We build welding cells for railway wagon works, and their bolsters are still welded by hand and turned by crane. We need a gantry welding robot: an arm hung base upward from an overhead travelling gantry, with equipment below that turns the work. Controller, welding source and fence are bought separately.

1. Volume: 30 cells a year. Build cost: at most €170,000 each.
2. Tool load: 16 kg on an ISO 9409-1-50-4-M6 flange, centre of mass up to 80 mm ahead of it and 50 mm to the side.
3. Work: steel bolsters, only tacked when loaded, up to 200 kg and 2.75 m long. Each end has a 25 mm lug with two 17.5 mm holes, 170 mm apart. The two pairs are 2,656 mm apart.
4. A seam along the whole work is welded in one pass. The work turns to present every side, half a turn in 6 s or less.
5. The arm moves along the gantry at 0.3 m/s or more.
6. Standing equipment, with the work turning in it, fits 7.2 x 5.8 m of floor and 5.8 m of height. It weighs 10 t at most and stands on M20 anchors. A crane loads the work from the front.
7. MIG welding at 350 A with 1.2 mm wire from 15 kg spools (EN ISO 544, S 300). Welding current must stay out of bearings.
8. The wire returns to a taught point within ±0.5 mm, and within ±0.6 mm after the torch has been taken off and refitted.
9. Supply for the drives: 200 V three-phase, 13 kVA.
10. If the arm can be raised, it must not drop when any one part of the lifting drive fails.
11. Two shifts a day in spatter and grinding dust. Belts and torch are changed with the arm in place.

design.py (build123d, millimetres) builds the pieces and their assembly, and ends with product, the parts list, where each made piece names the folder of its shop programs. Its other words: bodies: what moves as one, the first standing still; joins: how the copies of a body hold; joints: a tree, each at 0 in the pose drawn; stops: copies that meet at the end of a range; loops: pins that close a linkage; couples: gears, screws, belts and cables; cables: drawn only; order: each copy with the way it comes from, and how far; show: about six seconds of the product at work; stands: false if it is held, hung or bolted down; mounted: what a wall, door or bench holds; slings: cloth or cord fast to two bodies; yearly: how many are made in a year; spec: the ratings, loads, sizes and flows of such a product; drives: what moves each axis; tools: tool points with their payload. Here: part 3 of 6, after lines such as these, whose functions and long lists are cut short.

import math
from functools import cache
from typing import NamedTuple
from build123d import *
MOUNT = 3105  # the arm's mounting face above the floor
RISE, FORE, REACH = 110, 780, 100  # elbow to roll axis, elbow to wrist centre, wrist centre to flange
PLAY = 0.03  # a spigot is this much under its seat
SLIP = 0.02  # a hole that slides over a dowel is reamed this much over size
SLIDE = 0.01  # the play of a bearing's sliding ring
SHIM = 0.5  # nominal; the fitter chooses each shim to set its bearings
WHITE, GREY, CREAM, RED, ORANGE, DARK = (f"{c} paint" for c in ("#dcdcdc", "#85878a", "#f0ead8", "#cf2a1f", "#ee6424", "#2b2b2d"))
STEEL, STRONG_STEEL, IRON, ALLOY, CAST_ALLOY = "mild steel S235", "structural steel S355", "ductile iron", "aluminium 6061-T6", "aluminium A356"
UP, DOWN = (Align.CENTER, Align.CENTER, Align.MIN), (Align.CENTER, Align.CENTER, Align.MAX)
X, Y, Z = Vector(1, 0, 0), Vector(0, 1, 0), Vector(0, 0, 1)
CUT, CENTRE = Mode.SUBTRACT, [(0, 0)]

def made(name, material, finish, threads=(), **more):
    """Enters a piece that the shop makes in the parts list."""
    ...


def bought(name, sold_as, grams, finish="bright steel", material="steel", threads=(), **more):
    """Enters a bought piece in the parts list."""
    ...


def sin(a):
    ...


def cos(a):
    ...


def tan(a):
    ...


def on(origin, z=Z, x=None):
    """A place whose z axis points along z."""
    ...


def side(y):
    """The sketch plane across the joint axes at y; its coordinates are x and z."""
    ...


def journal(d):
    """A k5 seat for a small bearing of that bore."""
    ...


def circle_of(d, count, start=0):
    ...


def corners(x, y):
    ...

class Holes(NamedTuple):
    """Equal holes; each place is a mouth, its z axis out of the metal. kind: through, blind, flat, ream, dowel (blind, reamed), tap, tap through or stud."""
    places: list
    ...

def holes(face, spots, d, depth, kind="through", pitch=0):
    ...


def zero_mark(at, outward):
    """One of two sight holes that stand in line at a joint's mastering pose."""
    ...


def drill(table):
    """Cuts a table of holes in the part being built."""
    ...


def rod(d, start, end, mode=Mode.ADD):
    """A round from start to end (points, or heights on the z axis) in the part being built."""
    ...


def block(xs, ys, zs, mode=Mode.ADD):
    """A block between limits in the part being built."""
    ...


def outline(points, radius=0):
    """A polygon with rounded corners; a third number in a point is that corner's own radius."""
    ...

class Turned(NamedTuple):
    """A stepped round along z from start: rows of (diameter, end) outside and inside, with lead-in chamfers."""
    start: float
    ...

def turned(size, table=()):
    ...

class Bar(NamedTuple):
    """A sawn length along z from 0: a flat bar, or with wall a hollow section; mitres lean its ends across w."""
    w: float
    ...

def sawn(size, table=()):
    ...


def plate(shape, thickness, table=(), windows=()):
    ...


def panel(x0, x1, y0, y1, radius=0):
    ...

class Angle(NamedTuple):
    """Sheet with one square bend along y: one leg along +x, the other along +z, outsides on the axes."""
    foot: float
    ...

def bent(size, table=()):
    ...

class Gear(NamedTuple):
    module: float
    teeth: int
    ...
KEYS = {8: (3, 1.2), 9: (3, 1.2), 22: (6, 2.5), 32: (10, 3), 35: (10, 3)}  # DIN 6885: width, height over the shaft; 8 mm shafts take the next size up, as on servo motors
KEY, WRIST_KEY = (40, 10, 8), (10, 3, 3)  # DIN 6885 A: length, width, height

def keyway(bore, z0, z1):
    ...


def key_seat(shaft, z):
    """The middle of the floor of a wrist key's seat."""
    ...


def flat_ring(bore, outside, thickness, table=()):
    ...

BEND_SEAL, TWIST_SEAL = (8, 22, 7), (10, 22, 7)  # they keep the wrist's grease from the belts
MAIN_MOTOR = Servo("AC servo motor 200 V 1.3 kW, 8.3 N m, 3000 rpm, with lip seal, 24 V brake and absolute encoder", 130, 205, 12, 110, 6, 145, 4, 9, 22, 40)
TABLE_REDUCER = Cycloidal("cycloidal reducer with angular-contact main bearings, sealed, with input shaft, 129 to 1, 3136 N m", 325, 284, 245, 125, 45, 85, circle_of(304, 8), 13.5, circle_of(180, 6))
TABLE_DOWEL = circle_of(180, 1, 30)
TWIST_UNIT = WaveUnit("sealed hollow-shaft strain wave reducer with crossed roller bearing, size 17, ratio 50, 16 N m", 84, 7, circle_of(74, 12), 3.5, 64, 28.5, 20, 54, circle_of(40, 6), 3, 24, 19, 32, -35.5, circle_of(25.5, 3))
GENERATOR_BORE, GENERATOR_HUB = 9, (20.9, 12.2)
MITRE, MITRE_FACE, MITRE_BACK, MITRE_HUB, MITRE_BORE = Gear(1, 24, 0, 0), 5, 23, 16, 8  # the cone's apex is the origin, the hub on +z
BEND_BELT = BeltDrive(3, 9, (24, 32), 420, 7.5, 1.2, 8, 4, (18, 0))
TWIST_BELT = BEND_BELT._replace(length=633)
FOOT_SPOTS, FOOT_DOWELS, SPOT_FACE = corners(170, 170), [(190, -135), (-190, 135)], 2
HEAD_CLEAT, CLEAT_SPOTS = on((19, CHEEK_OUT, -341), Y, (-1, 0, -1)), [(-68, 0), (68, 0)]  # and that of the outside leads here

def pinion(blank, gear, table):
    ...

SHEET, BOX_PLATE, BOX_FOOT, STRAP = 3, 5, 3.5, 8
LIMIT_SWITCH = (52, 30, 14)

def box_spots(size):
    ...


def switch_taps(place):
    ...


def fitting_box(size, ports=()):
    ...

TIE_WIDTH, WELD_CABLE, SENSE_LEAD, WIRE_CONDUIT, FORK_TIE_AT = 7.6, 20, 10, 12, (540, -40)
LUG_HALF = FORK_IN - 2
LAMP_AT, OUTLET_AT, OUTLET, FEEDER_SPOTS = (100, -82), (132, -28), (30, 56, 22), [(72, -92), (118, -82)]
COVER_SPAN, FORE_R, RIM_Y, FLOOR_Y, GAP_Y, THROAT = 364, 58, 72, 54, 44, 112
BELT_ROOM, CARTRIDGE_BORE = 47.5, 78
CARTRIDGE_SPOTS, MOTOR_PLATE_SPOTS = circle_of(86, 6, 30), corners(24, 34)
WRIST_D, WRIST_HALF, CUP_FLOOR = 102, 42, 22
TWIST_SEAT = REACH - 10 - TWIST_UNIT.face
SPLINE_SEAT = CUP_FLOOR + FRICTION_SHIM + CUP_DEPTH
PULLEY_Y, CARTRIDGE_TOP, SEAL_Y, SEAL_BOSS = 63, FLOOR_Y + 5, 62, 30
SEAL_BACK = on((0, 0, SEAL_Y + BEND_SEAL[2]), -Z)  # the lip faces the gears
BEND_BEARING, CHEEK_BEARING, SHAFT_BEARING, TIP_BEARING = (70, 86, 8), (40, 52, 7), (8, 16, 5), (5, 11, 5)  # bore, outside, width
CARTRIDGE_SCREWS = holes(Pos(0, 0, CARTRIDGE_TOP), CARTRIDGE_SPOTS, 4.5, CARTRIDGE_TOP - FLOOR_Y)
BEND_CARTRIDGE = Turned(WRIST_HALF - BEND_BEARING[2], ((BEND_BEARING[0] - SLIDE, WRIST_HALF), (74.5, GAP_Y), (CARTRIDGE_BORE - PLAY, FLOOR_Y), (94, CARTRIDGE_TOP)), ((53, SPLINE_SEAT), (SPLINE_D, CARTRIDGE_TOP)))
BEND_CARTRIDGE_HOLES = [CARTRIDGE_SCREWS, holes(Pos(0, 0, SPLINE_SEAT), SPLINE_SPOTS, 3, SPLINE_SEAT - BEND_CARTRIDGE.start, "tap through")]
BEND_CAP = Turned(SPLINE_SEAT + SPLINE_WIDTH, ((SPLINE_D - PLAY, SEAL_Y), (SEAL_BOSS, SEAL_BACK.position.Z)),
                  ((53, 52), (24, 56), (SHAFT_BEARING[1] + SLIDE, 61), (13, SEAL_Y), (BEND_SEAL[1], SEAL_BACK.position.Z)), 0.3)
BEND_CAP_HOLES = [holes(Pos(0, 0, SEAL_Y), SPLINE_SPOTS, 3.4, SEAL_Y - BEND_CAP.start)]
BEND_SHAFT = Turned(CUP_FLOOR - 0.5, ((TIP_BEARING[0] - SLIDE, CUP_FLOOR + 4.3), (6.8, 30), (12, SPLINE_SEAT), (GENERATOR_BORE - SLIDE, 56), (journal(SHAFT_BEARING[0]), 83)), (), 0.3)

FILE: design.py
PULLEY_KEY, MITRE_KEY, GENERATOR_KEY = key_seat(BEND_BELT.bore, PULLEY_Y + 13.5), key_seat(MITRE_BORE, 16.5), key_seat(GENERATOR_BORE, SPLINE_SEAT + 6)
TWIST_CARTRIDGE = Turned(MITRE_BACK, ((26, WRIST_HALF - CHEEK_BEARING[2]), (CHEEK_BEARING[0] - SLIDE, WRIST_HALF), (44, GAP_Y), (CARTRIDGE_BORE - PLAY, FLOOR_Y + SHIM), (94, CARTRIDGE_TOP),
                                      (SEAL_BOSS, SEAL_BACK.position.Z)),
                         ((SHAFT_BEARING[1] + SLIDE, MITRE_BACK + SHAFT_BEARING[2]), (13, 56), (SHAFT_BEARING[1] + SLIDE, SEAL_Y), (TWIST_SEAL[1], SEAL_BACK.position.Z)), 0.3)
TWIST_CARTRIDGE_HOLES = [CARTRIDGE_SCREWS]
TWIST_SHAFT = Turned(10, ((journal(SHAFT_BEARING[0]), 61), (TWIST_SEAL[0], PULLEY_Y + TWIST_BELT.hub), (TWIST_BELT.bore - SLIDE, 83)), (), 0.3)
TWIST_END = TWIST_SEAT + TWIST_UNIT.end_z
TWIST_HUB = Turned(10, ((8, MITRE_BACK), (14, TWIST_END - 4), (37, TWIST_END + 2)), (), 0.3)
TWIST_HUB_HOLES = [holes(Pos(0, 0, TWIST_END + 2), CENTRE, TWIST_UNIT.end, 2, "flat"), holes(Pos(0, 0, TWIST_END), TWIST_UNIT.end_spots, 3.4, 4)]
TOOL_SPOTS = circle_of(50, 4, 45)  # ISO 9409-1-50-4-M6
TOOL_FLANGE = Turned(REACH - 12, ((63, REACH),), ((TWIST_UNIT.output, REACH - 10), (20, REACH - 6), (31.5, REACH)))
TOOL_FLANGE_HOLES = [holes(Pos(0, 0, REACH), TWIST_UNIT.output_spots, 6, 3.5, "flat"), holes(Pos(0, 0, REACH - 3.5), TWIST_UNIT.output_spots, 3.4, 6.5),
                     holes(Pos(0, 0, REACH), TOOL_SPOTS, 6, 12, "tap through"), holes(Pos(0, 0, REACH), [(0, 25)], 6, 12, "ream"), zero_mark((31.5, 0, REACH - 5), X)]


def keyed(size, seats, table=()):
    with BuildPart() as shaft:
        add(turned(size, table))
        with BuildSketch(*map(Plane, seats)):
            SlotOverall(*WRIST_KEY[:2])
        extrude(amount=WRIST_KEY[2], mode=CUT)
    return shaft.part


@made("Bend cartridge", "aluminium 7075-T6", "aluminium")
def make_bend_cartridge():
    return turned(BEND_CARTRIDGE, BEND_CARTRIDGE_HOLES)


@made("Bend cap", ALLOY, "aluminium")
def make_bend_cap():
    return turned(BEND_CAP, BEND_CAP_HOLES)


@made("Bend shaft", "steel C45", "bright steel")
def make_bend_shaft():
    return keyed(BEND_SHAFT, [GENERATOR_KEY, PULLEY_KEY])


@made("Twist cartridge", "aluminium 7075-T6", "aluminium")
def make_twist_cartridge():
    return turned(TWIST_CARTRIDGE, TWIST_CARTRIDGE_HOLES)


@made("Cartridge shim", "steel DC01", "bright steel")
def make_cartridge_shim():
    return flat_ring(CARTRIDGE_BORE + 0.3, 94, SHIM, [holes(Pos(0, 0, SHIM), CARTRIDGE_SPOTS, 4.5, SHIM)])


@made("Twist shaft", "steel C45", "bright steel")
def make_twist_shaft():
    return keyed(TWIST_SHAFT, [MITRE_KEY, PULLEY_KEY])


@made("Twist hub", "steel C45", "bright steel")
def make_twist_hub():
    return keyed(TWIST_HUB, [MITRE_KEY], TWIST_HUB_HOLES)


@made("Tool flange", "steel C45", "blackened steel")
def make_tool_flange():
    return turned(TOOL_FLANGE, TOOL_FLANGE_HOLES)


# ---------------------------------------------------------------- welding gear: z from the tool flange along the twist axis
SHOCK_LENGTH, TORCH_LEAN, NECK_BEND, TORCH_D = 100, 24, 22, 36
SHOCK_TAPS = holes(Pos(0, 0, SHOCK_LENGTH), [(-10, 0), (10, 0)], 6, 12, "tap")
HEEL_DOWELS, CLAMP_DOWELS, TORCH_KEY = [(0, -11), (0, 11)], [(0, -13), (0, 13)], -22  # pins put bracket, clamp and torch back as they were taught; one of each pair is a diamond pin
SHOCK_HOLES = [holes(Pos(0, 0, 12), TOOL_SPOTS, 6.6, 12), holes(Pos(0, 0, 86), TOOL_SPOTS, 11, 74, "flat"), holes(Pos(0, 0, SHOCK_LENGTH), HEEL_DOWELS, 4 + SLIP, 7, "dowel")]
ARM_HEEL, SADDLE_DEPTH, CLAMP_LENGTH, CLAMP_SPOTS = 26, 30, 36, [(0, -26), (0, 26)]
CLAMP_TOP, CLAMP_SLIT, PINCH_SPOTS = 31, 3, [(24, -11.5), (24, 11.5)]
TORCH_ARM = Bar(20, 70, 166, 0, (0, TORCH_LEAN))
ARM_END = on((0, 0, TORCH_ARM.length), (-sin(TORCH_LEAN), 0, cos(TORCH_LEAN)))
ARM_TOP, ARM_SOLE = (on((s * TORCH_ARM.w / 2, 0, ARM_HEEL), X * s, Z) for s in (-1, 1))
TORCH_ARM_HOLES = [holes(ARM_TOP, [(-10, 0), (10, 0)], 6.6, TORCH_ARM.w), holes(ARM_END, CLAMP_SPOTS, 6, 11.5, "tap"),
                   holes(ARM_SOLE, HEEL_DOWELS, 4, TORCH_ARM.w, "ream"), holes(ARM_END, CLAMP_DOWELS, 4, 11, "dowel")]
# Each diamond pin's collar stops on a drill's cone, this far under the face, and is shut in by the piece that it locates
COLLAR_SEATS, COLLAR_DEPTH = Holes([row.places[1] for row in TORCH_ARM_HOLES[2:]], 6.5, 1.6, "blind", 0), 2

CLAMP_HOLES = [holes(on((CLAMP_TOP, 0, 0), X, Z), CLAMP_SPOTS, 11, CLAMP_TOP + SADDLE_DEPTH - 15, "flat"), holes(on((15 - SADDLE_DEPTH, 0, 0), X, Z), CLAMP_SPOTS, 6.6, 15),
               holes(on((0, TORCH_ARM.h / 2, 0), Y), PINCH_SPOTS, 6.6, TORCH_ARM.h / 2), holes(on((0, -CLAMP_SLIT / 2, 0), Y), PINCH_SPOTS, 6, 12, "tap"),
               holes(on((-SADDLE_DEPTH, 0, 0), -X, Z), CLAMP_DOWELS, 4 + SLIP, 7, "dowel"), holes(Pos(TORCH_KEY, 0, CLAMP_LENGTH / 2), CENTRE, 4, 11, "dowel")]
NECK_KNEE, NECK_TAIL, NOZZLE_LENGTH, TORCH_REAR = 115, 80, 72, -175
NOZZLE = Pos(0, 0, NECK_KNEE) * Rot(0, -NECK_BEND, 0) * Pos(0, 0, NECK_TAIL)
NECK_SOCKET, NOZZLE_SOCKET = holes(Pos(0, 0, 78), CENTRE, 14, 16, "tap", 1), holes(Rot(180, 0, 0), CENTRE, 12, 12, "tap", 1)
NECK_STUDS = [holes(Pos(0, 0, 78), CENTRE, 14, 14, "stud", 1), holes(NOZZLE * Rot(180, 0, 0), CENTRE, 12, 10, "stud", 1)]
TORCH = "air-cooled robot MIG torch 350 A, 22 degree neck, for 1.2 mm wire"


@bought("Shock sensor", "torch collision sensor 24 V with insulating flange, ISO 9409-1-50", 850, "#a58d76 paint", "aluminium", [SHOCK_TAPS])
def make_shock_sensor():
    size = Turned(-5, ((31.5 - PLAY, 0), (76, 14), (72, 72), (86, 86), (36, SHOCK_LENGTH)), (), 1)
    return turned(size, [SHOCK_TAPS, *SHOCK_HOLES, holes(Rot(180, 0, 0), [(0, -25)], 6.05, 6, "flat")])


@made("Torch arm", ALLOY, "aluminium")
def make_torch_arm():
    r = COLLAR_SEATS.d / 2
    with BuildPart() as arm:
        add(sawn(TORCH_ARM, [*TORCH_ARM_HOLES, COLLAR_SEATS]))
        with Locations(*(mouth * Pos(0, 0, -COLLAR_SEATS.depth) for mouth in COLLAR_SEATS.places)):
            Cone(0, r, r / tan(118 / 2), align=DOWN, mode=CUT)
    return arm.part


@made("Torch clamp", ALLOY, "aluminium")
def make_torch_clamp():
    """A slit collar that two screws draw shut round the torch."""
    half = TORCH_ARM.h / 2
    with BuildPart() as clamp:
        block((-SADDLE_DEPTH, CLAMP_TOP), (-half, half), (-CLAMP_LENGTH / 2, CLAMP_LENGTH / 2))
        rod(TORCH_D, -CLAMP_LENGTH, CLAMP_LENGTH, CUT)
        block((0, CLAMP_TOP), (-CLAMP_SLIT / 2, CLAMP_SLIT / 2), (-CLAMP_LENGTH, CLAMP_LENGTH), CUT)
        drill(CLAMP_HOLES)
    return clamp.part


@bought("Torch body", TORCH, 900, "#8f858a plastic", "PA6-GF30", [NECK_SOCKET])
def make_torch_body():
    shoulder, notch = CLAMP_LENGTH / 2, (4 + SLIP) / 2
    with BuildPart() as body:
        add(turned(Turned(TORCH_REAR, ((34, -60), (TORCH_D, shoulder), (48, 66), (32, 78)), (), 2), [NECK_SOCKET]))
        block((TORCH_KEY - 5, TORCH_KEY + 2.5), (-notch, notch), (shoulder, shoulder + 8), CUT)
    return body.part


@bought("Torch neck", TORCH, 260, "chrome", "brass", NECK_STUDS)
def make_torch_neck():
    with BuildPart() as tube:
        with BuildLine():
            FilletPolyline((0, 0, 78), (0, 0, NECK_KNEE), NOZZLE.position, radius=110)
        with BuildSketch(Plane.XY.offset(78)):
            Circle(9)
        sweep()
        drill(NECK_STUDS)
    return tube.part


@bought("Torch nozzle", TORCH, 130, "copper", "copper", [NOZZLE_SOCKET])
def make_torch_nozzle():
    """Gas nozzle, with the contact tip inside it and the wire's end standing out of it."""
    n = NOZZLE_LENGTH
    with BuildPart() as nozzle:
        with BuildSketch(Plane.XZ):
            Polygon((0, 0), (13, 0), (13, n - 22), (9.5, n), (8, n), (11, n - 22), (11, 20), (4, 20), (3, n - 2), (0.6, n - 2), (0.6, n + 12), (0, n + 12), align=None)
        revolve(axis=Axis.Z)
        drill([NOZZLE_SOCKET])
    return nozzle.part


# the feeder's shelf: its top on z = 0, in the casing's x and y
SHELF_Z, SHELF, SHELF_BEND, SHELF_LEG = -52, 5, 8, (56, 134, 54)
SHELF_OUTLINE = [(SHELF_LEG[0], LUG_HALF + SHELF + SHELF_BEND), (SHELF_LEG[1], LUG_HALF + SHELF + SHELF_BEND), (SHELF_LEG[1], 190, 20), (70, 250, 20),
                 (-176, 250, 10), (-176, 130, 10), (SHELF_LEG[0], 130, 10)]
FEEDER_AT, FEEDER_FEET, POST_AT = (-25, 190), corners(60, 40), (-160, 190)
SHELF_HOLES = [holes(Pos(*FEEDER_AT), FEEDER_FEET, 6.6, SHELF), holes(Pos(), [POST_AT], 6.6, SHELF),
               holes(on((0, LUG_HALF + SHELF, -SHELF_Z), Y), [(x, -z) for x, z in FEEDER_SPOTS], 9, SHELF)]
FEEDER_TAPS = holes(Rot(180, 0, 0), FEEDER_FEET, 6, 12, "tap")
WIRE_HEIGHT = 148
TORCH_CABLE, CLIP_HEIGHT, CLIP_STUD = 34, 25, holes(Pos(), CENTRE, 8, 12, "stud")
SLEEVE_D, SLEEVE_RIB, SLEEVE_PITCH, SLEEVE_RIBS, SLEEVE_BEND, SLEEVE_DROOP = 36, 42, 10, 22, 200, 38
SLEEVE_WAY = [(-108, 0, WIRE_HEIGHT), (-385, 0, WIRE_HEIGHT), (-385 - 180 * cos(SLEEVE_DROOP), 0, WIRE_HEIGHT - 180 * sin(SLEEVE_DROOP))]
CABLE_POST = Turned(0, ((20, WIRE_HEIGHT - CLIP_HEIGHT),), (), 0)
CABLE_POST_HOLES = [holes(Rot(180, 0, 0), CENTRE, 6, 14, "tap"), holes(Pos(0, 0, WIRE_HEIGHT - CLIP_HEIGHT), CENTRE, 8, 15, "tap")]


@made("Feeder shelf", STRONG_STEEL, DARK)
def make_feeder_shelf():
    x0, x1, drop = SHELF_LEG
    with BuildPart() as shelf:
        extrude(outline(SHELF_OUTLINE), SHELF, dir=-Z)
        with Locations(on(((x0 + x1) / 2, LUG_HALF, 0), -Z, Y)):
            add(bent(Angle(30, drop, x1 - x0, SHELF, SHELF_BEND)))
        drill(SHELF_HOLES)
    return shelf.part


@bought("Wire feeder", "four-roll robot wire feeder 42 V 100 W on an insulating foot", 4600, "#2f3338 paint", "aluminium", [FEEDER_TAPS])
def make_wire_feeder():
    with BuildPart() as feeder:
        block((-78, 78), (-42, 42), (88, 178))  # roll box
        fillet(feeder.edges(), 8)
        extrude(panel(-72, 72, -52, 52, 8), 18)
        rod(74, 18, 90)  # motor
        rod(42, (-108, 0, WIRE_HEIGHT), (-70, 0, WIRE_HEIGHT))  # torch socket
        rod(22, (70, 0, WIRE_HEIGHT), (98, 0, WIRE_HEIGHT))  # wire inlet
        drill([FEEDER_TAPS])
    return feeder.part


def stud_clip(bore, height):
    with BuildPart() as clip:
        drill([CLIP_STUD])
        rod(14, 0, height - bore / 2 + 1)
        for d, mode in ((bore + 8, Mode.ADD), (bore, CUT)):
            rod(d, (-10, 0, height), (10, 0, height), mode)
    return clip.part


@bought("Torch cable clip", "rubber-lined cable clamp 36 mm with an M8 stud", 55, "blackened steel", threads=[CLIP_STUD])
def make_torch_cable_clip():
    return stud_clip(SLEEVE_D, CLIP_HEIGHT)


@bought("Torch cable sleeve", "ribbed protective hose for a 34 mm torch cable, 450 long", 110, "#3f4a55 rubber", "rubber")
def make_torch_cable_sleeve():
    path = FilletPolyline(*SLEEVE_WAY, radius=SLEEVE_BEND).wire()
    ribs = [1 - (k + 0.5) * SLEEVE_PITCH / path.length for k in range(SLEEVE_RIBS)]
    with BuildPart() as sleeve:
        with Locations(*[on(path @ t, path % t, Y) for t in ribs]):
            Cylinder(SLEEVE_RIB / 2, SLEEVE_PITCH / 2)
        for d, mode in ((SLEEVE_D, Mode.ADD), (TORCH_CABLE, CUT)):
            with BuildSketch(Plane(SLEEVE_WAY[0], x_dir=Y, z_dir=X)):
                Circle(d / 2)
            sweep(path=path, mode=mode)
    return sleeve.part


@made("Cable post", ALLOY, "aluminium")
def make_cable_post():
    return turned(CABLE_POST, CABLE_POST_HOLES)


# ---------------------------------------------------------------- guides and rack drives of the travel and the lift
RAIL_HEIGHT, GUIDE_HEIGHT, RAIL_SINK = 29, 48, 12
RAIL_PLUG = (14.03, 3.5)  # diameter and thickness; pressed in flush over each of a rail's screws
GUIDE = "profile rail and carriage 35, long flanged, with metal scrapers, 60.2 kN"
GUIDE_TAPS = holes(Pos(0, 0, GUIDE_HEIGHT), corners(31, 41), 10, 18, "tap through")
TRAVEL_RAIL, LIFT_RAIL, RAIL_HALF, RAIL_PITCH = 5580, 1280, 17, 80
TRAVEL_RAIL_SPOTS = [(x, 0) for x in range(-2760, TRAVEL_RAIL // 2, RAIL_PITCH)]
LIFT_RAIL_SPOTS = [(x, 0) for x in range(-600, LIFT_RAIL // 2, RAIL_PITCH)]
GUIDE_SHIM, GUIDE_SEAT = 4.5, (110, 1.5)  # each block's shim lies in a milled seat, and is ground at assembly to take up what the weldment strays
RUN_OUT, TRIP = 40, 5  # a slide's working stroke ends this far before its buffers, and its limit switch opens this far past that end
TRIP_DOG = Bar(45, 20, 60)
RACK_PINION = Gear(4, 18, 46, 86)  # from the gearbox's flange
RACK_TEETH, RACK_BACK, RACK_WIDTH = 80, 45, 40
RACK_PITCH = math.pi * RACK_PINION.module
RACK_LENGTH = RACK_TEETH * RACK_PITCH
RACK_SPOTS = [(RACK_LENGTH * (k + 0.5) / 4, -27) for k in range(4)]
TRAVEL_RACKS = 4
RACK_SCREW_PITCH = 200
TRAVEL_RACK_SPOTS = [(TRAVEL_RACKS * RACK_LENGTH / 2 + x, RACK_SPOTS[0][1]) for x in range(-1900, 1901, RACK_SCREW_PITCH)]
RACK_PINION_BLANK = Turned(24, ((56, RACK_PINION.start), (80, RACK_PINION.end)), ((32, RACK_PINION.end),))
RACK_PINION_HOLES = [holes(on((28, 0, 34), X), CENTRE, 8, 9, "tap through")]
GEARBOX_SPOTS, GEARBOX_SPIGOT, GEARBOX_FLANGE, GEARBOX_LENGTH = circle_of(165, 4, 45), 110, 15, 150
GEARBOX_BACK = on((0, 0, -GEARBOX_LENGTH), -Z)
GEARBOX_TAPS = holes(GEARBOX_BACK, MAIN_MOTOR.spots, 8, 20, "tap through")
GEARBOX = "two-stage planetary gearbox, frame 140, 32 to 1, 450 N m"
PINION_CAP, PINION_SHAFT_TAP = 5, holes(Pos(0, 0, RACK_PINION.end - 2), CENTRE, 12, 28, "tap")
BRAKE, BRAKE_ZS = "spring-applied safety brake 320 N m, 24 V 80 W, with its own shaft and bearings and an encoder on the shaft's end, frame 140", (-135, -45)
BRAKE_ENCODER = (58, 35)  # diameter and length, behind the brake
SERVICE_BOX = (200, 180, 90)  # at both ends of the energy chain
BASE_CABLE, GAS_HOSE, EARTH_LEAD, CLEAT_HEIGHT = 20, 10, 6, 60
CLEAT_WAYS = ((50, BASE_CABLE), (26, BASE_CABLE), (-5, GAS_HOSE), (-26, WELD_CABLE), (-50, SENSE_LEAD), (8, EARTH_LEAD))  # place, diameter
CLEAT_HOLES = holes(Pos(0, 0, CLEAT_HEIGHT), CLEAT_SPOTS, 6.6, CLEAT_HEIGHT)
BUFFER_HEIGHT, BUFFER_STUD = 45, holes(Pos(), CENTRE, 10, 18, "stud")


def rail(length, spots):
    half = [(RAIL_HALF, 0), (RAIL_HALF, 10), (12.5, 14.5), (12.5, 19), (RAIL_HALF, 23), (RAIL_HALF, 26), (14, RAIL_HEIGHT)]
    with BuildPart() as bar:
        extrude(Plane.YZ * outline(half + [(-y, z) for y, z in half[::-1]]), length / 2, both=True)
        drill([holes(Pos(0, 0, RAIL_HEIGHT), spots, d, depth) for d, depth in ((9, RAIL_HEIGHT), (14, RAIL_SINK))])
    return bar.part


@bought("Travel rail", GUIDE, 35000, "blackened steel")
def make_travel_rail():
    return rail(TRAVEL_RAIL, TRAVEL_RAIL_SPOTS)


@bought("Lift rail", GUIDE, 7560, "ground steel")
def make_lift_rail():
    return rail(LIFT_RAIL, LIFT_RAIL_SPOTS)


@bought("Rail plug", "flush brass plug 14 x 3.5 for the screw holes of a size 35 rail", 4.6, "brass", "brass")
def make_rail_plug():
    return turned(Turned(0, (RAIL_PLUG,), (), 0))


@bought("Guide block", GUIDE, 2110, "blackened steel", threads=[GUIDE_TAPS])
def make_guide_block():
    half = [(17.5, 0), (17.5, 11), (13, 15.5), (13, 19.4), (17.04, 22.99), (17.04, 26.01), (13.5, 29.55)]
    with BuildPart() as guide:
        block((-71.1, 71.1), (-34, 34), (7.5, GUIDE_HEIGHT - 1))  # with a 2 mm scraper at each end
        block((-52.9, 52.9), (-50, 50), (GUIDE_HEIGHT - 18, GUIDE_HEIGHT))
        extrude(Plane.YZ * outline(half + [(-y, z) for y, z in half[::-1]]), 72, both=True, mode=CUT)
        drill([GUIDE_TAPS])
    return guide.part


def rack_holes(spots):
    return [holes(Pos(0, 0, RACK_WIDTH - 11), spots, 11, RACK_WIDTH - 11), holes(Pos(0, 0, RACK_WIDTH), spots, 18, 11)]


def rack(lengths, spots):
    m, end = RACK_PINION.module, lengths * RACK_LENGTH
    tooth = [(s * (RACK_PITCH / 4 - h * tan(20)), h) for s in (-1, 1) for h in (-1.25 * m, m)[::-s]]
    teeth = [(RACK_PITCH * (k + 0.5) + x, y) for k in range(lengths * RACK_TEETH) for x, y in tooth]
    return plate(outline([(0, -RACK_BACK), (0, -1.25 * m), *teeth, (end, -1.25 * m), (end, -RACK_BACK)]), RACK_WIDTH, rack_holes(spots))


@bought("Lift rack", "gear rack, module 4, 80 teeth, 40 wide", 13800, "blackened steel")
def make_lift_rack():
    return rack(1, RACK_SPOTS)


@bought("Travel rack", "gear rack, module 4, 40 wide, matched set of four lengths of 80 teeth", 55200, "blackened steel")
def make_travel_rack():
    return rack(TRAVEL_RACKS, TRAVEL_RACK_SPOTS)


@made("Rack pinion", "alloy steel 42CrMo4", "bright steel")
def make_rack_pinion():
    return pinion(RACK_PINION_BLANK, RACK_PINION, RACK_PINION_HOLES)


@bought("Gearbox housing", GEARBOX, 8500, DARK, threads=[GEARBOX_TAPS])
def make_gearbox_housing():
    n = GEARBOX_LENGTH
    with BuildPart() as housing:
        extrude(panel(-70, 70, -70, 70, 10), GEARBOX_FLANGE, dir=-Z)
        extrude(Pos(0, 0, -n) * panel(-65, 65, -65, 65, 12), 20)
        rod(126, -n, 0)
        rod(GEARBOX_SPIGOT - PLAY, 0, 5)
        add(turned(Turned(-n, ((MAIN_MOTOR.spigot, 7 - n), (40.06, -90), (100, -30), (40.06, 5)), (), 0)), mode=CUT)
        drill([GEARBOX_TAPS, holes(Pos(), GEARBOX_SPOTS, 11, GEARBOX_FLANGE)])
    return housing.part


def pinion_shaft(start, *inside):
    """A keyed and tapped shaft for a rack pinion, with the steps that it has inside its unit."""
    with BuildPart() as shaft:
        add(turned(Turned(start, (*inside, (40, RACK_PINION_BLANK.start), (31.99, RACK_PINION.end - 2))), [PINION_SHAFT_TAP]))
        block((10, 16 + KEYS[32][1]), (-KEYS[32][0] / 2, KEYS[32][0] / 2), (27, RACK_PINION.end - 5))
    return shaft.part


@bought("Gearbox output", GEARBOX, 4200, threads=[PINION_SHAFT_TAP])
def make_gearbox_output():
    return pinion_shaft(-89.9, (99, -30.1))


@made("Pinion cap", STEEL, "bright steel")
def make_pinion_cap():
    return flat_ring(13, 48, PINION_CAP)


@bought("Lift brake housing", BRAKE, 17500, DARK)
def make_lift_brake_housing():
    back, front = BRAKE_ZS
    with BuildPart() as housing:
        extrude(panel(-70, 70, -70, 70, 10), GEARBOX_FLANGE, dir=-Z)
        add(turned(Turned(back, ((200, front), (126, 0), (GEARBOX_SPIGOT - PLAY, 5)), (), 1)))
        rod(BRAKE_ENCODER[0], back - BRAKE_ENCODER[1], back + 5)
        add(turned(Turned(back - 26, ((37, back - 21), (12.06, back + 10), (40.06, front - 26), (101, front - 12), (40.06, 5)), (), 0)), mode=CUT)
        drill([holes(Pos(), GEARBOX_SPOTS, 11, GEARBOX_FLANGE), holes(Pos(0, 0, front), GEARBOX_SPOTS, 18, front - back)])
    return housing.part


@bought("Lift brake rotor", BRAKE, 2900, threads=[PINION_SHAFT_TAP])
def make_lift_brake_rotor():
    back, front = BRAKE_ZS
    return pinion_shaft(back - 25, (36, back - 22), (12, back + 12), (40, front - 25.9), (100, front - 12.1))  # from the encoder's disc


@bought("Gearbox input", GEARBOX, 400)
def make_gearbox_input():
    with BuildPart() as sleeve:
        add(turned(Turned(8 - GEARBOX_LENGTH, ((40, -90),), ((MAIN_MOTOR.shaft + 0.02, -90),))))
        keyway(MAIN_MOTOR.shaft, -GEARBOX_LENGTH, MAIN_MOTOR.shaft_length - GEARBOX_LENGTH)
    return sleeve.part


@bought("Service box", "terminal box 600 V 32 A with glands, and lead-throughs for welding cable, sense lead and gas hose", 2600, "#77787f paint", "aluminium")
def make_service_box():
    return fitting_box(SERVICE_BOX)


@bought("Cable cleat", "six-way split cable clamp with steel screw sleeves", 200, "black plastic", "PA6")
def make_cable_cleat():
    ways = [holes(on((x, 10, CLEAT_HEIGHT / 2), Y), CENTRE, d, 20) for x, d in CLEAT_WAYS]
    return plate(panel(-77, 77, -10, 10, 3), CLEAT_HEIGHT, [CLEAT_HOLES, *ways])


@bought("Buffer", "rubber stop buffer 50 x 45 with an M10 stud", 140, "black rubber", "rubber", [BUFFER_STUD])
def make_buffer():
    return turned(Turned(0, ((50, BUFFER_HEIGHT),), (), 3), [BUFFER_STUD])


@bought("Limit switch", "flat inductive safety switch, 12 mm range on all metals, 24 V 0.2 A, normally closed", 45, "black plastic", "PBT")
def make_limit_switch():
    return fitting_box(LIMIT_SWITCH)


# ---------------------------------------------------------------- towers: x from the tower's middle, y and z as in the cell
TOWERS, TOWER_WIDTH, POST_YS = (-2645, 1675), 970, (1405, 2505)
SOLE, PLINTH_TOP, PLINTH_WALL, PLINTH_YS, PLINTH_TOE = 20, 845, 10, (1318, 2680), 770
POST = Bar(150, 150, 2280, 6)
POST_TOP = PLINTH_TOP + POST.length
POST_X = (TOWER_WIDTH - POST.w) / 2
PLINTH_HALF = TOWER_WIDTH / 2 + 10
PLINTH_HIGH = PLINTH_TOP - 2 * SOLE
PLINTH_SLOPE = Vector(0, PLINTH_YS[0] - PLINTH_TOE, PLINTH_HIGH)
CROSS_TUBE, CAP_TUBE, SIDE_TUBE = (POST._replace(length=n) for n in (TOWER_WIDTH - 2 * POST.w, TOWER_WIDTH, 2000))
SIDE_TIE, CROSS_TIE, TIE_Z = Bar(80, 80, POST_YS[1] - POST_YS[0] - POST.w, 4), Bar(80, 80, CROSS_TUBE.length, 4), 1903
CAP_FRONT, CAP_DEPTH, CAP = 1200, 280, 20
TOWER_TOP = POST_TOP + POST.w + CAP
BEAM_YS, BEAM_START, BEAM_DEPTH = (1265, 2600), -3120, 600
FLANGE, WEB = Bar(230, 20, 6000), Bar(12, BEAM_DEPTH - 40, 6000)  # the I-beam is welded from flats
BEAM_TOP = TOWER_TOP + BEAM_DEPTH
BEAM_BOLTS = [(x, -40) for x in (-410, -137, 137, 410)] + [(x, 75) for x in (-410, 410)]
ANCHORS = [holes(Pos(0, 0, SOLE), [(s * (PLINTH_HALF + 35), y) for s in (-1, 1) for y in (800, 1720, 2650)], 24, SOLE)]
TOWER_EARTH = holes(on((PLINTH_HALF + 35, 2500, SOLE)), CENTRE, 6, 13, "tap")
CAP_HOLES = [holes(Pos(0, 0, CAP), BEAM_BOLTS, 16, CAP, "tap through")]


@made("Tower sole", STEEL, CREAM)
def make_tower_sole():
    return plate(panel(-PLINTH_HALF - 70, PLINTH_HALF + 70, PLINTH_TOE - 30, PLINTH_YS[1] + 30, 20), SOLE, [*ANCHORS, TOWER_EARTH],
                 [panel(60 - PLINTH_HALF, PLINTH_HALF - 60, PLINTH_TOE + 80, PLINTH_YS[1] - 60, 40)])


@made("Plinth side", STEEL, CREAM)
def make_plinth_side():
    return plate(outline([(PLINTH_TOE, 0), (PLINTH_YS[1], 0), (PLINTH_YS[1], PLINTH_HIGH), (PLINTH_YS[0], PLINTH_HIGH)]), PLINTH_WALL)


@made("Plinth front", STEEL, CREAM)
def make_plinth_front():
    return plate(panel(PLINTH_WALL - PLINTH_HALF, PLINTH_HALF - PLINTH_WALL, 7 - int(PLINTH_SLOPE.length), 0), PLINTH_WALL)


@made("Plinth back", STEEL, CREAM)
def make_plinth_back():
    return plate(panel(PLINTH_WALL - PLINTH_HALF, PLINTH_HALF - PLINTH_WALL, 0, PLINTH_HIGH), PLINTH_WALL)


@made("Plinth top", STEEL, CREAM)
def make_plinth_top():
    return plate(panel(-PLINTH_HALF, PLINTH_HALF, *PLINTH_YS), SOLE)


@made("Post", STEEL, CREAM)
def make_post():
    return sawn(POST)


@made("Cross tube", STEEL, CREAM)
def make_cross_tube():
    return sawn(CROSS_TUBE)


@made("Cap tube", STEEL, CREAM)
def make_cap_tube():
    return sawn(CAP_TUBE)


@made("Side tube", STEEL, CREAM)
def make_side_tube():
    return sawn(SIDE_TUBE)


@made("Side tie", STEEL, CREAM)
def make_side_tie():
    return sawn(SIDE_TIE)


@made("Cross tie", STEEL, CREAM)
def make_cross_tie():
    return sawn(CROSS_TIE)


@made("Tower gusset", STEEL, CREAM)
def make_tower_gusset():
    return plate(outline([(0, POST.w), (0, -25), (120, -170), (CAP_DEPTH - 12, -170), (CAP_DEPTH - 12, POST.w)]), PLINTH_WALL)


@made("Cap plate", STEEL, CREAM)
def make_cap_plate():
    front = CAP_FRONT - BEAM_YS[0]
    return plate(panel(-TOWER_WIDTH / 2, TOWER_WIDTH / 2, front, front + CAP_DEPTH), CAP, CAP_HOLES)


# ---------------------------------------------------------------- beams: sawn along z, which lies along the cell's x
RACK_LINE, DOG_OFFSET, TRAVEL = 105, -85, 1930  # across the beam
CARRIAGE_HALF, CARRIAGE_PLATE, CARRIAGE_YS, IDLE_BACK, BLOCK_X = 860, 40, (-107, 235), 115, 770
# No machine here is long enough to plane a welded beam. So rail and rack lie on milled beds with a reference shoulder,
# which are set true on jack screws, bolted down and grouted
BED, BED_FRONT, RAIL_SEAT, RACK_SEAT, GROUT = Bar(160, 25, 2800), -60, 20, 24, 10
BED_BASE = on((-BED.w / 2 - BED_FRONT, -BED.h / 2, 0), Y, Z)  # its underside, below the rail's middle
BED_ROWS, BED_SCREW_XS = ((-44, RAIL_SEAT), (44, RACK_SEAT)), range(200, BED.length, 400)
BED_SCREWS = [holes(BED_BASE * Pos(0, y, z), [(x, 0) for x in BED_SCREW_XS], 12, z) for y, z in BED_ROWS]
BED_JACKS = [holes(BED_BASE * Pos(40, y, z), [(x, 0) for x in BED_SCREW_XS[::2]], 10, z, "tap through") for y, z in BED_ROWS]
BED_HOLES = [*BED_SCREWS, *BED_JACKS, holes(BED_BASE * Pos(0, 0, RAIL_SEAT), [spot for spot in TRAVEL_RAIL_SPOTS if spot[0] > 0], 8, RAIL_SEAT, "tap through"),
             holes(BED_BASE * Pos(0, RACK_LINE + RACK_SPOTS[0][1], RACK_SEAT), [(x, 0) for x in range(RACK_SCREW_PITCH // 2, BED.length, RACK_SCREW_PITCH)], 10, RACK_SEAT, "tap through")]
BEDS = [Pos(x, 0, GROUT) * BED_BASE.inverse() for x in (-BED.length, 0)]  # on the beam's top
BED_SCREW_SPOTS, BED_JACK_SPOTS = ([tuple((bed * p).position)[:2] for bed in BEDS for row in rows for p in row.places] for rows in (BED_SCREWS, BED_JACKS))
CARRIAGE_GAP = GROUT + RAIL_SEAT + GUIDE_HEIGHT + GUIDE_SHIM - GUIDE_SEAT[1]
STOP_X = TRAVEL + CARRIAGE_HALF + BUFFER_HEIGHT
END_STOP = Bar(40, 120, 150)
END_STOP_HOLES = [holes(on((END_STOP.w / 2, 0, CARRIAGE_GAP + CARRIAGE_PLATE / 2), X), CENTRE, 10, 20, "tap")]
FLANGE_TOP = on((0, FLANGE.h / 2, -BEAM_START), Y, Z)  # its x and y are the cell's
RACK_START = Pos(-TRAVEL_RACKS * RACK_LENGTH / 2, RACK_LINE, GROUT + RACK_SEAT)
FOOT_FLANGE_HOLES = [holes(FLANGE_TOP, [(t + x, y) for t in TOWERS for x, y in BEAM_BOLTS], 17.5, FLANGE.h)]
RAIL_FLANGE_HOLES = [holes(FLANGE_TOP, BED_SCREW_SPOTS, 10, FLANGE.h, "tap through")]
HOOD_XS, HOOD_YS, HOOD_ZS, HOOD_BEND = (-3275, -2880), (1140, 2725), (3375, 4235), 4
HOOD_SKIRT = 3500  # the lower edge of the far wall
HOOD_ANGLE = Angle(40, BEAM_YS[0] - WEB.w / 2 - HOOD_YS[0], 470, SHEET, HOOD_BEND)
HOOD_ANGLE_Z = HOOD_ZS[0] + HOOD_ANGLE.width / 2
HOOD_ANGLE_HOLES = [holes(Pos(0, 0, SHEET), [(26, -200), (26, 200)], 9, SHEET)]
WEB_HOLES = [holes(on((WEB.w / 2, HOOD_ANGLE_Z - TOWER_TOP - BEAM_DEPTH / 2, HOOD_XS[1] - SHEET - BEAM_START), X, Z), [(26, -200), (26, 200)], 8, WEB.w, "tap through"),
             holes(on((-WEB.w / 2, -165, 1200), -X), CENTRE, 8, WEB.w, "tap through")]
TRAY_Y, TRAY, TRAY_START = 3090, Bar(540, 60, 6000, 4), BEAM_START + 40
TRAY_BOX = on((0, TRAY.wall, -TRAY_START), Y, Z)
CHAIN_END, CHAIN_HALF, CHAIN_HIGH, CHAIN_RUN = -260, 125, 50, 1160  # the energy chain; its two straight runs are this long in mid-travel
CHAIN_BRACKET, CHAIN_SPOTS = 70, [(35 + x, y) for x, y in corners(20, 102)]
CHAIN_LEADS = ((-63, BASE_CABLE), (-40, BASE_CABLE), (-21, 12), (-6, 12), (7, 8), (17, EARTH_LEAD), (28, GAS_HOSE), (43, SENSE_LEAD), (63, WELD_CABLE))  # place, diameter
CHAIN_BRACKET_HOLES = holes(Pos(0, 0, CHAIN_HIGH), CHAIN_SPOTS, 6.6, CHAIN_HIGH)
TRAY_HOLES = [holes(TRAY_BOX, box_spots(SERVICE_BOX), 4, TRAY.wall, "tap through"), holes(TRAY_BOX * Pos(CHAIN_END), CHAIN_SPOTS, 6, TRAY.wall, "tap through")]


@made("Foot flange", STEEL, CREAM)
def make_foot_flange():
    return sawn(FLANGE, FOOT_FLANGE_HOLES)


@made("Beam web", STEEL, CREAM)
def make_beam_web():
    return sawn(WEB, WEB_HOLES)


@made("Rail flange", STEEL, CREAM)
def make_rail_flange():
    return sawn(FLANGE, RAIL_FLANGE_HOLES)


@made("Rail bed", STEEL, DARK)
def make_rail_bed():
    with BuildPart() as bed:
        add(sawn(BED))
        for z, y in ((RAIL_SEAT, RAIL_HALF), (RACK_SEAT, BED_FRONT + BED.w)):
            extrude(BED_BASE * Pos(0, 0, z) * panel(0, BED.length, BED_FRONT, y), BED.h, mode=CUT)
        drill(BED_HOLES)
    return bed.part


@bought("Grout", "pourable epoxy resin machine grout", 15000, "#2b2b2d plastic", "resin")
def make_grout():
    return plate(panel(-BED.length, BED.length, BED_FRONT, BED_FRONT + BED.w), GROUT, [holes(Pos(0, 0, GROUT), BED_SCREW_SPOTS + BED_JACK_SPOTS, 11, GROUT)])


@made("End stop", STEEL, DARK)
def make_end_stop():
    return sawn(END_STOP, END_STOP_HOLES)


@made("Hood", STEEL, CREAM)
def make_hood():
    (x0, x1), z0, z1, t, r = HOOD_XS, HOOD_SKIRT, HOOD_ZS[1], SHEET, HOOD_BEND
    with BuildPart() as hood:
        extrude(side(HOOD_YS[0]) * outline([(x0, z0), (x0, z1, r + t), (x1, z1, r + t), (x1, BEAM_TOP), (x1 - t, BEAM_TOP), (x1 - t, z1 - t, r), (x0 + t, z1 - t, r), (x0 + t, z0)]),
                HOOD_YS[1] - HOOD_YS[0], dir=Y)
    return hood.part


@made("Hood end", STEEL, CREAM)
def make_hood_end():
    return plate(panel(*HOOD_XS, *HOOD_ZS, 6), SHEET)


@made("Hood angle", STEEL, CREAM)
def make_hood_angle():
    return bent(HOOD_ANGLE, HOOD_ANGLE_HOLES)


@made("Cable tray", STEEL, CREAM)
def make_cable_tray():
    with BuildPart() as tray:
        block((-TRAY.w / 2, TRAY.w / 2), (0, TRAY.h), (0, TRAY.length))
        block((TRAY.wall - TRAY.w / 2, TRAY.w / 2 - TRAY.wall), (TRAY.wall, TRAY.h), (0, TRAY.length), CUT)
        drill(TRAY_HOLES)
    return tray.part


# ---------------------------------------------------------------- carriage and boom; above the carriage plates
BOOM_Z = BEAM_TOP + CARRIAGE_GAP + CARRIAGE_PLATE
TRAY_FLOOR = POST_TOP + POST.w + TRAY.wall
CHAIN_RISE = BOOM_Z - TRAY_FLOOR
BOOM, BOOM_X, BOOM_FRONT = Bar(200, 300, 3180, 8), 600, -400
YOKE, YOKE_Y = Bar(100, 300, 2 * BOOM_X - BOOM.w, 10), 310
BLOCK_SPOTS = [(s * BLOCK_X + x, y) for s in (-1, 1) for x, y in corners(31, 41)]
TRAVEL_DRIVE = (0, RACK_LINE + RACK_PINION.radius)
CARRIAGE_CLEAT = Pos(-260, -85, CARRIAGE_PLATE)
TONGUE, TRAVEL_SWITCH = Pos(0, TRAY_Y - BEAM_YS[1], CARRIAGE_PLATE), on((0, DOG_OFFSET, 0), -Z)
CARRIAGE_EARTH = holes(TONGUE * on((SERVICE_BOX[0] / 2 + 47, 0, 0), Z, -X), CENTRE, 6, 13, "tap")
CARRIAGE_HOLD = holes(Pos(0, 0, CARRIAGE_PLATE), corners(BOOM_X, 60), 8, CARRIAGE_PLATE)  # these hold the plates down for milling
IDLE_PLATE_HOLES = [holes(Pos(0, 0, CARRIAGE_PLATE), BLOCK_SPOTS, 12, CARRIAGE_PLATE), holes(TONGUE, box_spots(SERVICE_BOX), 4, 12, "tap"), CARRIAGE_EARTH,
                    holes(TONGUE * Pos(CHAIN_END), CHAIN_SPOTS, 6, 13, "tap"), switch_taps(TRAVEL_SWITCH)]
DRIVE_PLATE_HOLES = [IDLE_PLATE_HOLES[0], holes(Pos(*TRAVEL_DRIVE, CARRIAGE_PLATE), GEARBOX_SPOTS, 10, 20, "tap"), holes(CARRIAGE_CLEAT, CLEAT_SPOTS, 6, 13, "tap")]
RAM_FOOT, RAM_CAP, RAM, LIFT = 23, 20, Bar(270, 380, 1540, 6), (-140, 540)
RAM_BOTTOM = MOUNT + RAM_FOOT
RAM_TOP = RAM_BOTTOM + RAM.length
RAIL_PAD, PAD_SEAT, RAIL_Z = Bar(20, 60, LIFT_RAIL), 16, RAM_TOP - LIFT_RAIL / 2  # seat and shoulder are milled after welding
RAIL_PAD_HOLES = [holes(on((PAD_SEAT - RAIL_PAD.w / 2, 0, LIFT_RAIL / 2), X, Z), LIFT_RAIL_SPOTS, 8, PAD_SEAT, "tap through"),
                  holes(Pos((PAD_SEAT - RAIL_PAD.w) / 2, 0, LIFT_RAIL), [(0, -18), (0, 18)], 8, 18, "tap")]
GUIDE_X, GUIDE_PLATE, GUIDE_BOTTOM, GUIDE_ZS = RAM.w / 2 + PAD_SEAT + GUIDE_HEIGHT + GUIDE_SHIM - GUIDE_SEAT[1], 20, 3920, (4020, 4390)
BUFFER_PAD, BUFFER_X = Bar(60, 12, 70), GUIDE_X + GUIDE_PLATE / 2 + 4
GUIDE_TOP = RAM_TOP - BUFFER_HEIGHT + LIFT[0] - BUFFER_PAD.h
LIFT_SWITCH = on((110, 4200, 0), -Z, Y)
BELLOWS_FRAME, EAR_Y, EAR_XS = 2, 205, (33, GUIDE_X + GUIDE_PLATE / 2 - RAM.w / 2)  # the ears of the bellows' end frames, below and above
GUIDE_CHEEK_HOLD = holes(Pos(0, BOOM_Z + 90, GUIDE_PLATE), corners(200, 120), 8, GUIDE_PLATE)  # for milling
GUIDE_CHEEK_HOLES = [holes(Pos(0, 0, GUIDE_PLATE), [(y, z + x) for z in GUIDE_ZS for x, y in corners(31, 41)], 12, GUIDE_PLATE),
                     holes(on((0, GUIDE_BOTTOM, GUIDE_PLATE / 2), -Y), [(-EAR_Y, 0), (EAR_Y, 0)], 5, 12, "tap"), switch_taps(LIFT_SWITCH)]
LIFT_RACK_LINE = RACK_BACK + 8  # from the ram's wall, with room for the rack bar's welds
LIFT_DRIVE = (RAM.h / 2 + LIFT_RACK_LINE + RACK_PINION.radius, BOOM_Z + BOOM.h + 110)
LIFT_RACK_Z = LIFT_DRIVE[1] - 65 * RACK_PITCH
LIFT_BRACKET_HOLES = [holes(Pos(*LIFT_DRIVE, GUIDE_PLATE), GEARBOX_SPOTS, 10, GUIDE_PLATE, "tap through")]
RACK_BAR, RACK_OUT = Bar(25, 40, 1005), 45  # the drive's rack and the brake's each have a bar of their own, and lie on its outside, this far from the middle
RACK_BAR_HOLES = [holes(on((RACK_BAR.w / 2, LIFT_RACK_LINE - RACK_BAR.h / 2, RACK_LENGTH), X, -Z), RACK_SPOTS, 10, RACK_BAR.w, "tap through")]
BRACKET_OUT = RACK_OUT + RACK_PINION.end
RAM_STOP, RAM_CLEAT = 40, on((60, 218, RAM_FOOT / 2), Y)  # behind the ram
RAM_FOOT_HALF = (208, RAM_CLEAT.position.Y)
RAM_FOOT_HOLES = [holes(Pos(0, 0, RAM_FOOT), FOOT_SPOTS, 16, RAM_FOOT, "tap through"), holes(Pos(0, 0, RAM_FOOT), corners(RAM.w / 2 + EAR_XS[0], EAR_Y), 5, 12, "tap"),
                  holes(RAM_CLEAT, CLEAT_SPOTS, 6, 13, "tap"), holes(Rot(180, 0, 0), FOOT_DOWELS, 10, RAM_FOOT, "ream")]
RAM_CAP_HOLES = [holes(Pos(0, 0, RAM_CAP), [(-BUFFER_X, 0), (BUFFER_X, 0)], 10, RAM_CAP, "tap through"),
                 holes(Pos(0, 0, RAM_CAP), corners((RAM.w + PAD_SEAT) / 2, 18), 9, RAM_CAP)]
DATA_PLATE, DATA_SPOTS = on((-25, -RAM.h / 2, 195), -Y), [(-46, 0), (46, 0)]
RAM_HOLES = [holes(DATA_PLATE, DATA_SPOTS, 4, RAM.wall, "tap through")]
DATA_PLATE_HOLES = [holes(Pos(0, 0, 2), DATA_SPOTS, 4.5, 2)]
PLEATS = 24
# The wire spool rides on the ram's back, so that the feeder draws through only 3 m of conduit
SPOOL_SIDE, SPOOL_BRACKET, SPOOL_AT, CONDUIT_AT = on((-100, 0, 0), -X, Z), 12, (3290, 420), (3060, 535)  # height, distance behind the ram's middle
SPOOL, SPOOL_SEAT = (50.5, 300, 103), 18  # bore, outside, width: EN ISO 544, S 300
SPOOL_END, CONDUIT_HEIGHT = SPOOL_SEAT + SPOOL[2], SPOOL_SEAT + SPOOL[2] / 2
SPOOL_BRACKET_HOLES = [holes(Pos(0, 0, SPOOL_BRACKET), [spot], d, SPOOL_BRACKET, "tap through") for spot, d in ((SPOOL_AT, 16), (CONDUIT_AT, CLIP_STUD.d))]
SPOOL_STUDS = [holes(Pos(), CENTRE, 16, SPOOL_BRACKET, "stud"), holes(on((0, 0, SPOOL_END), -Z), CENTRE, 48, 18, "stud", 3)]
SPOOL_NUT_TAP = holes(Rot(180, 0, 0), CENTRE, 48, 18, "tap through", 3)


def gearbox_window(at):
    with BuildSketch() as window:
        with Locations(at):
            Circle(GEARBOX_SPIGOT / 2 + 1.5)  # room to set the pinion's backlash
    return window.sketch

def guide_plate(shape, thickness, table, seats, windows=()):
    """A plate with seats for guide blocks milled across its underside, at these x."""
    with BuildPart() as piece:
        add(plate(shape, thickness, table, windows))
        limits = shape.bounding_box()
        for x in seats:
            block((x - GUIDE_SEAT[0] / 2, x + GUIDE_SEAT[0] / 2), (limits.min.Y, limits.max.Y), (0, GUIDE_SEAT[1]), CUT)
    return piece.part


@made("Drive plate", STEEL, RED)
def make_drive_plate():
    return guide_plate(panel(-CARRIAGE_HALF, CARRIAGE_HALF, *CARRIAGE_YS, 5), CARRIAGE_PLATE, [*DRIVE_PLATE_HOLES, CARRIAGE_HOLD], (-BLOCK_X, BLOCK_X), [gearbox_window(TRAVEL_DRIVE)])


@made("Idle plate", STEEL, RED)
def make_idle_plate():
    """The rear carriage plate, with a tongue over the tray for the energy chain and its box."""
    y0, n, near, far = CARRIAGE_YS[0], CARRIAGE_HALF, TONGUE.position.Y - CHAIN_HALF, TONGUE.position.Y + CHAIN_HALF
    shape = outline([(-n, y0), (n, y0), (n, IDLE_BACK), (165, IDLE_BACK, 30), (165, far), (CHAIN_END, far), (CHAIN_END, near), (0, near, 30), (0, IDLE_BACK, 30), (-n, IDLE_BACK)], 5)
    return guide_plate(shape, CARRIAGE_PLATE, [*IDLE_PLATE_HOLES, CARRIAGE_HOLD], (-BLOCK_X, BLOCK_X))


@bought("Chain bracket", "split end bracket with strain relief and steel screw sleeves, for an energy chain 150 wide inside, bend radius 370, 3.5 m long", 900, "black plastic", "PA6-GF30")
def make_chain_bracket():
    ways = [holes(on((0, y, CHAIN_HIGH / 2), -X), CENTRE, d, CHAIN_BRACKET) for y, d in CHAIN_LEADS]
    return plate(panel(0, CHAIN_BRACKET, -CHAIN_HALF, CHAIN_HALF, 3), CHAIN_HIGH, [CHAIN_BRACKET_HOLES, *ways])


@made("Boom", STEEL, RED)
def make_boom():
    return sawn(BOOM)


@made("Boom end", STEEL, RED)
def make_boom_end():
    return plate(panel(3 - BOOM.w / 2, BOOM.w / 2 - 3, 3 - BOOM.h / 2, BOOM.h / 2 - 3, 14), 5, [holes(Pos(0, 0, 5), [(0, -130)], 8, 5)])


@made("Yoke", STEEL, RED)
def make_yoke():
    return sawn(YOKE, YOKE_HOLES)


YOKE_HOLES = [holes(on((0, -YOKE.h / 2, YOKE.length / 2), -Y), CENTRE, 10, YOKE.wall, "tap through")]


@made("Guide cheek", STEEL, RED)
def make_guide_cheek():
    half = [(YOKE_Y - YOKE.w / 2, GUIDE_BOTTOM), (YOKE_Y - YOKE.w / 2, BOOM_Z + BOOM.h - 20), (150, BOOM_Z + BOOM.h - 20, 20), (80, GUIDE_TOP)]
    return guide_plate(outline(half + [(-p[0], *p[1:]) for p in half[::-1]]), GUIDE_PLATE, [*GUIDE_CHEEK_HOLES, GUIDE_CHEEK_HOLD], [0])


@made("Guide shim", STEEL, "ground steel")
def make_guide_shim():
    return plate(panel(-52, 52, -52, 52, 3), GUIDE_SHIM, [holes(Pos(0, 0, GUIDE_SHIM), corners(41, 31), 11, GUIDE_SHIM)])


@made("Lift bracket", STEEL, RED)
def make_lift_bracket():
    """A saddle that is welded round three sides of the yoke."""
    (y, z), front, back, low, high = LIFT_DRIVE, YOKE_Y - YOKE.w / 2, YOKE_Y + YOKE.w / 2, BOOM_Z + 60, BOOM_Z + BOOM.h
    shape = outline([(y - 76, z + 80), (y - 76, high), (front - 25, low), (front, low), (front, high, 2 * YOKE.wall), (back, high, 2 * YOKE.wall),
                     (back, low), (back + 25, low), (back + 60, high), (back + 25, z + 80)])
    return plate(shape, GUIDE_PLATE, LIFT_BRACKET_HOLES, [gearbox_window(LIFT_DRIVE)])


@made("Lift tie", STEEL, RED)
def make_lift_tie():
    """It joins the two brackets and the yoke's back into a channel."""
    return plate(panel(GUIDE_PLATE - BRACKET_OUT, BRACKET_OUT - GUIDE_PLATE, BOOM_Z + BOOM.h / 2, LIFT_DRIVE[1] + 70), 12)


@made("Buffer pad", STEEL, RED)
def make_buffer_pad():
    return sawn(BUFFER_PAD)


@made("Trip dog", STEEL, DARK)
def make_trip_dog():
    return sawn(TRIP_DOG)


@made("Ram", STEEL, RED)
def make_ram():
    return sawn(RAM, RAM_HOLES)


@made("Ram foot", STEEL, RED)
def make_ram_foot():
    x, y = RAM_FOOT_HALF
    return plate(panel(-x, x, -y, y, 4), RAM_FOOT, RAM_FOOT_HOLES, [panel(-60, 60, -60, 60, 30)])


@made("Ram cap", STEEL, RED)
def make_ram_cap():
    return plate(panel(-245, 245, -205, 205, 20), RAM_CAP, RAM_CAP_HOLES)


@made("Rail pad", STEEL, RED)
def make_rail_pad():
    with BuildPart() as pad:
        add(sawn(RAIL_PAD))
        block((PAD_SEAT - RAIL_PAD.w / 2, RAIL_PAD.w), (-RAIL_PAD.h, RAIL_HALF), (0, LIFT_RAIL), CUT)
        drill(RAIL_PAD_HOLES)
    return pad.part


@made("Rack bar", STEEL, RED)
def make_rack_bar():
    return sawn(RACK_BAR, RACK_BAR_HOLES)


@made("Ram stop", STEEL, RED)
def make_ram_stop():
    """A gusset that spreads the buffer's blow along the ram's wall."""
    return plate(outline([(0, 0), (150, 0), (150, -40), (25, -240), (0, -240)]), RAM_STOP)


@made("Spool bracket", STEEL, RED)
def make_spool_bracket():
    (z, y), (low, far), wall = SPOOL_AT, CONDUIT_AT, RAM.h / 2
    shape = outline([(z - 110, wall), (z + 110, wall), (z + 50, y + 45, 50), (low - 20, far + 30, 15), (low - 20, far - 25, 15), (z - 80, y - 20, 60)])
    return plate(shape, SPOOL_BRACKET, SPOOL_BRACKET_HOLES)


SPOOL_HUB = "insulating spool hub with a friction brake, for S 300 spools up to 20 kg, M16 stud"


@bought("Spool hub", SPOOL_HUB, 480, "black plastic", "PA6-GF30", SPOOL_STUDS)
def make_spool_hub():
    return turned(Turned(0, ((70, SPOOL_SEAT - 6), (110, SPOOL_SEAT), (50, SPOOL_END)), (), 0.5), SPOOL_STUDS)


@bought("Spool nut", SPOOL_HUB, 60, "black plastic", "PA6-GF30", [SPOOL_NUT_TAP])
def make_spool_nut():
    with BuildPart() as nut:
        add(turned(Turned(0, ((84, SPOOL_NUT_TAP.depth),), (), 1.5), [SPOOL_NUT_TAP]))
        with PolarLocations(47, 8):
            Cylinder(10, SPOOL_NUT_TAP.depth, align=UP, mode=CUT)
    return nut.part


@bought("Wire spool", "15 kg of coppered MIG wire 1.2 mm on a spool S 300", 15700, "copper")
def make_wire_spool():
    bore, outside, width = SPOOL
    with BuildPart() as spool:
        add(turned(Turned(0, ((outside, 6), (268, width - 6), (outside, width)), ((bore, width),), 1)))
        with BuildSketch(Plane.XY, Plane.XY.offset(width)):
            Circle(94)
            Circle(34, mode=CUT)
        extrude(amount=width / 2 - 3, both=True, mode=CUT)
    return spool.part


@bought("Conduit clip", "rubber-lined stand-off clamp 12 mm with an M8 stud", 90, "blackened steel", threads=[CLIP_STUD])
def make_conduit_clip():
    return stud_clip(WIRE_CONDUIT, CONDUIT_HEIGHT)


@made("Data plate", "aluminium 5052-H32", DARK)
def make_data_plate():
    return plate(panel(-53, 53, -41, 41, 3), 2, DATA_PLATE_HOLES)


@bought("Bellows", "pleated way cover, spatter-proof coated fabric, 380 wide, 250 to 935 long, with end frames", 1900, "#454441 rubber", "fabric")
def make_bellows():
    """Open toward the ram, whose side lies on x = 0."""
    high = GUIDE_BOTTOM - RAM_BOTTOM
    with BuildPart() as cover:
        for k in range(2 * PLEATS + 1):
            out, half = (50, 176) if k % 2 else (66, 192)
            with BuildSketch(Plane.XY.offset(high * k / (2 * PLEATS))):
                Polygon((1, -half), (out, -half), (out, half), (1, half), (1, half - 2), (out - 2, half - 2), (out - 2, 2 - half), (1, 2 - half), align=None)
        loft(ruled=True)
        for z, x in zip((0, high - BELLOWS_FRAME), EAR_XS):
            ears = holes(Pos(0, 0, BELLOWS_FRAME), [(x, -EAR_Y), (x, EAR_Y)], 5.5, BELLOWS_FRAME)
            add(Pos(0, 0, z) * plate(panel(1, max(70, x + 10), -EAR_Y - 10, EAR_Y + 10), BELLOWS_FRAME, [ears], [panel(0, 48, -174, 174)]))
    return cover.part


# ---------------------------------------------------------------- positioner: z along the axis from the middle of the span, outward
TABLE = Vector(-45, -560, 1210)
FRAME_FACE, FRAME_PLATE, FACEPLATE, FRAME_TUBE, FRAME_HALF = 2220, 50, (560, 38), 100, 400
FRAME_HEEL, FRAME_SEAT, FRAME_TIP, PLATE_EDGE = -305, 525, 1205, 270  # heel, seat and edge from the axis
FRAME_LEG = Bar(FRAME_TUBE, FRAME_TUBE, FRAME_SEAT - FRAME_HEEL, 6)
FRAME_ARM = Bar(FRAME_TUBE, FRAME_TUBE, FRAME_FACE - FRAME_TIP, 6)
HEEL_BAR = Bar(10, 120, 2 * FRAME_HALF + FRAME_TUBE)
BRACE_SPAN = 370
FRAME_BRACE = Bar(100, 80, BRACE_SPAN / cos(45), 6, (45, -45))
FRAME_RUNG, RUNG_XS = Bar(80, 80, 2 * FRAME_HALF - FRAME_TUBE, 5), (1400, 1690)
WEB_RIB, WEB_REACH = Bar(60, 10, RUNG_XS[1] - RUNG_XS[0] - FRAME_RUNG.w), 240
CROSSBAR, CROSSBAR_X = (215, 1750, 25), 1328
CROSSBAR_HOLES = [holes(Pos(-90, 0, CROSSBAR[2]), [(0, s * y) for s in (-1, 1) for y in (235, 435)], 12, CROSSBAR[2])]
FACEPLATE_SPOTS = circle_of(470, 8, 22.5)
FRAME_DOWELS = circle_of(300, 2, 45)
FRAME_PLATE_HOLES = [holes(Pos(0, 0, FRAME_PLATE), FACEPLATE_SPOTS, 33, 22, "flat"), holes(Pos(0, 0, FRAME_PLATE), FACEPLATE_SPOTS, 22, FRAME_PLATE),
                     holes(Pos(0, 0, FRAME_PLATE), FRAME_DOWELS, 8.1, FRAME_PLATE)]
FACEPLATE_PILOT = 3  # a recess centres the faceplate on the reducer, and a dowel clocks it
FACEPLATE_FRONT, FACEPLATE_WEB = Pos(0, 0, FACEPLATE[1]), FACEPLATE[1] - FACEPLATE_PILOT
FACEPLATE_HOLES = [holes(FACEPLATE_FRONT, TABLE_REDUCER.output_spots, 26, 18, "flat"), holes(FACEPLATE_FRONT, TABLE_REDUCER.output_spots, 17.5, FACEPLATE_WEB),
                   holes(FACEPLATE_FRONT, FACEPLATE_SPOTS, 20, FACEPLATE[1], "tap through"), holes(FACEPLATE_FRONT, FRAME_DOWELS, 8, FACEPLATE[1], "ream"),
                   holes(FACEPLATE_FRONT, TABLE_DOWEL, 10, FACEPLATE_WEB, "ream"), zero_mark((FACEPLATE[0] / 2, 0, 10), X)]
WORK_SHIFT, WORK_TOP, WORK_DEPTH, WORK_LUG = 70, 220, 155, 25
WORK_BOLTS = [(CROSSBAR_X, r) for r in (110, 280)]
REST, REST_FOOT = 25, (150, 170)
REST_Z = WORK_TOP - WORK_LUG - REST
REST_HOLES = [holes(Pos(-CROSSBAR_X, 0, REST), WORK_BOLTS, 16, REST, "tap through")]
REST_FOOT_HOLES = [holes(Pos(0, 0, REST), [(0, -55), (0, 55)], 16, REST, "tap through")]


@made("Frame plate", STEEL, "#dd3f26 paint")
def make_frame_plate():
    half = FRAME_HALF + FRAME_TUBE / 2
    return plate(panel(FRAME_HEEL, PLATE_EDGE, -half, half, 5), FRAME_PLATE, FRAME_PLATE_HOLES)
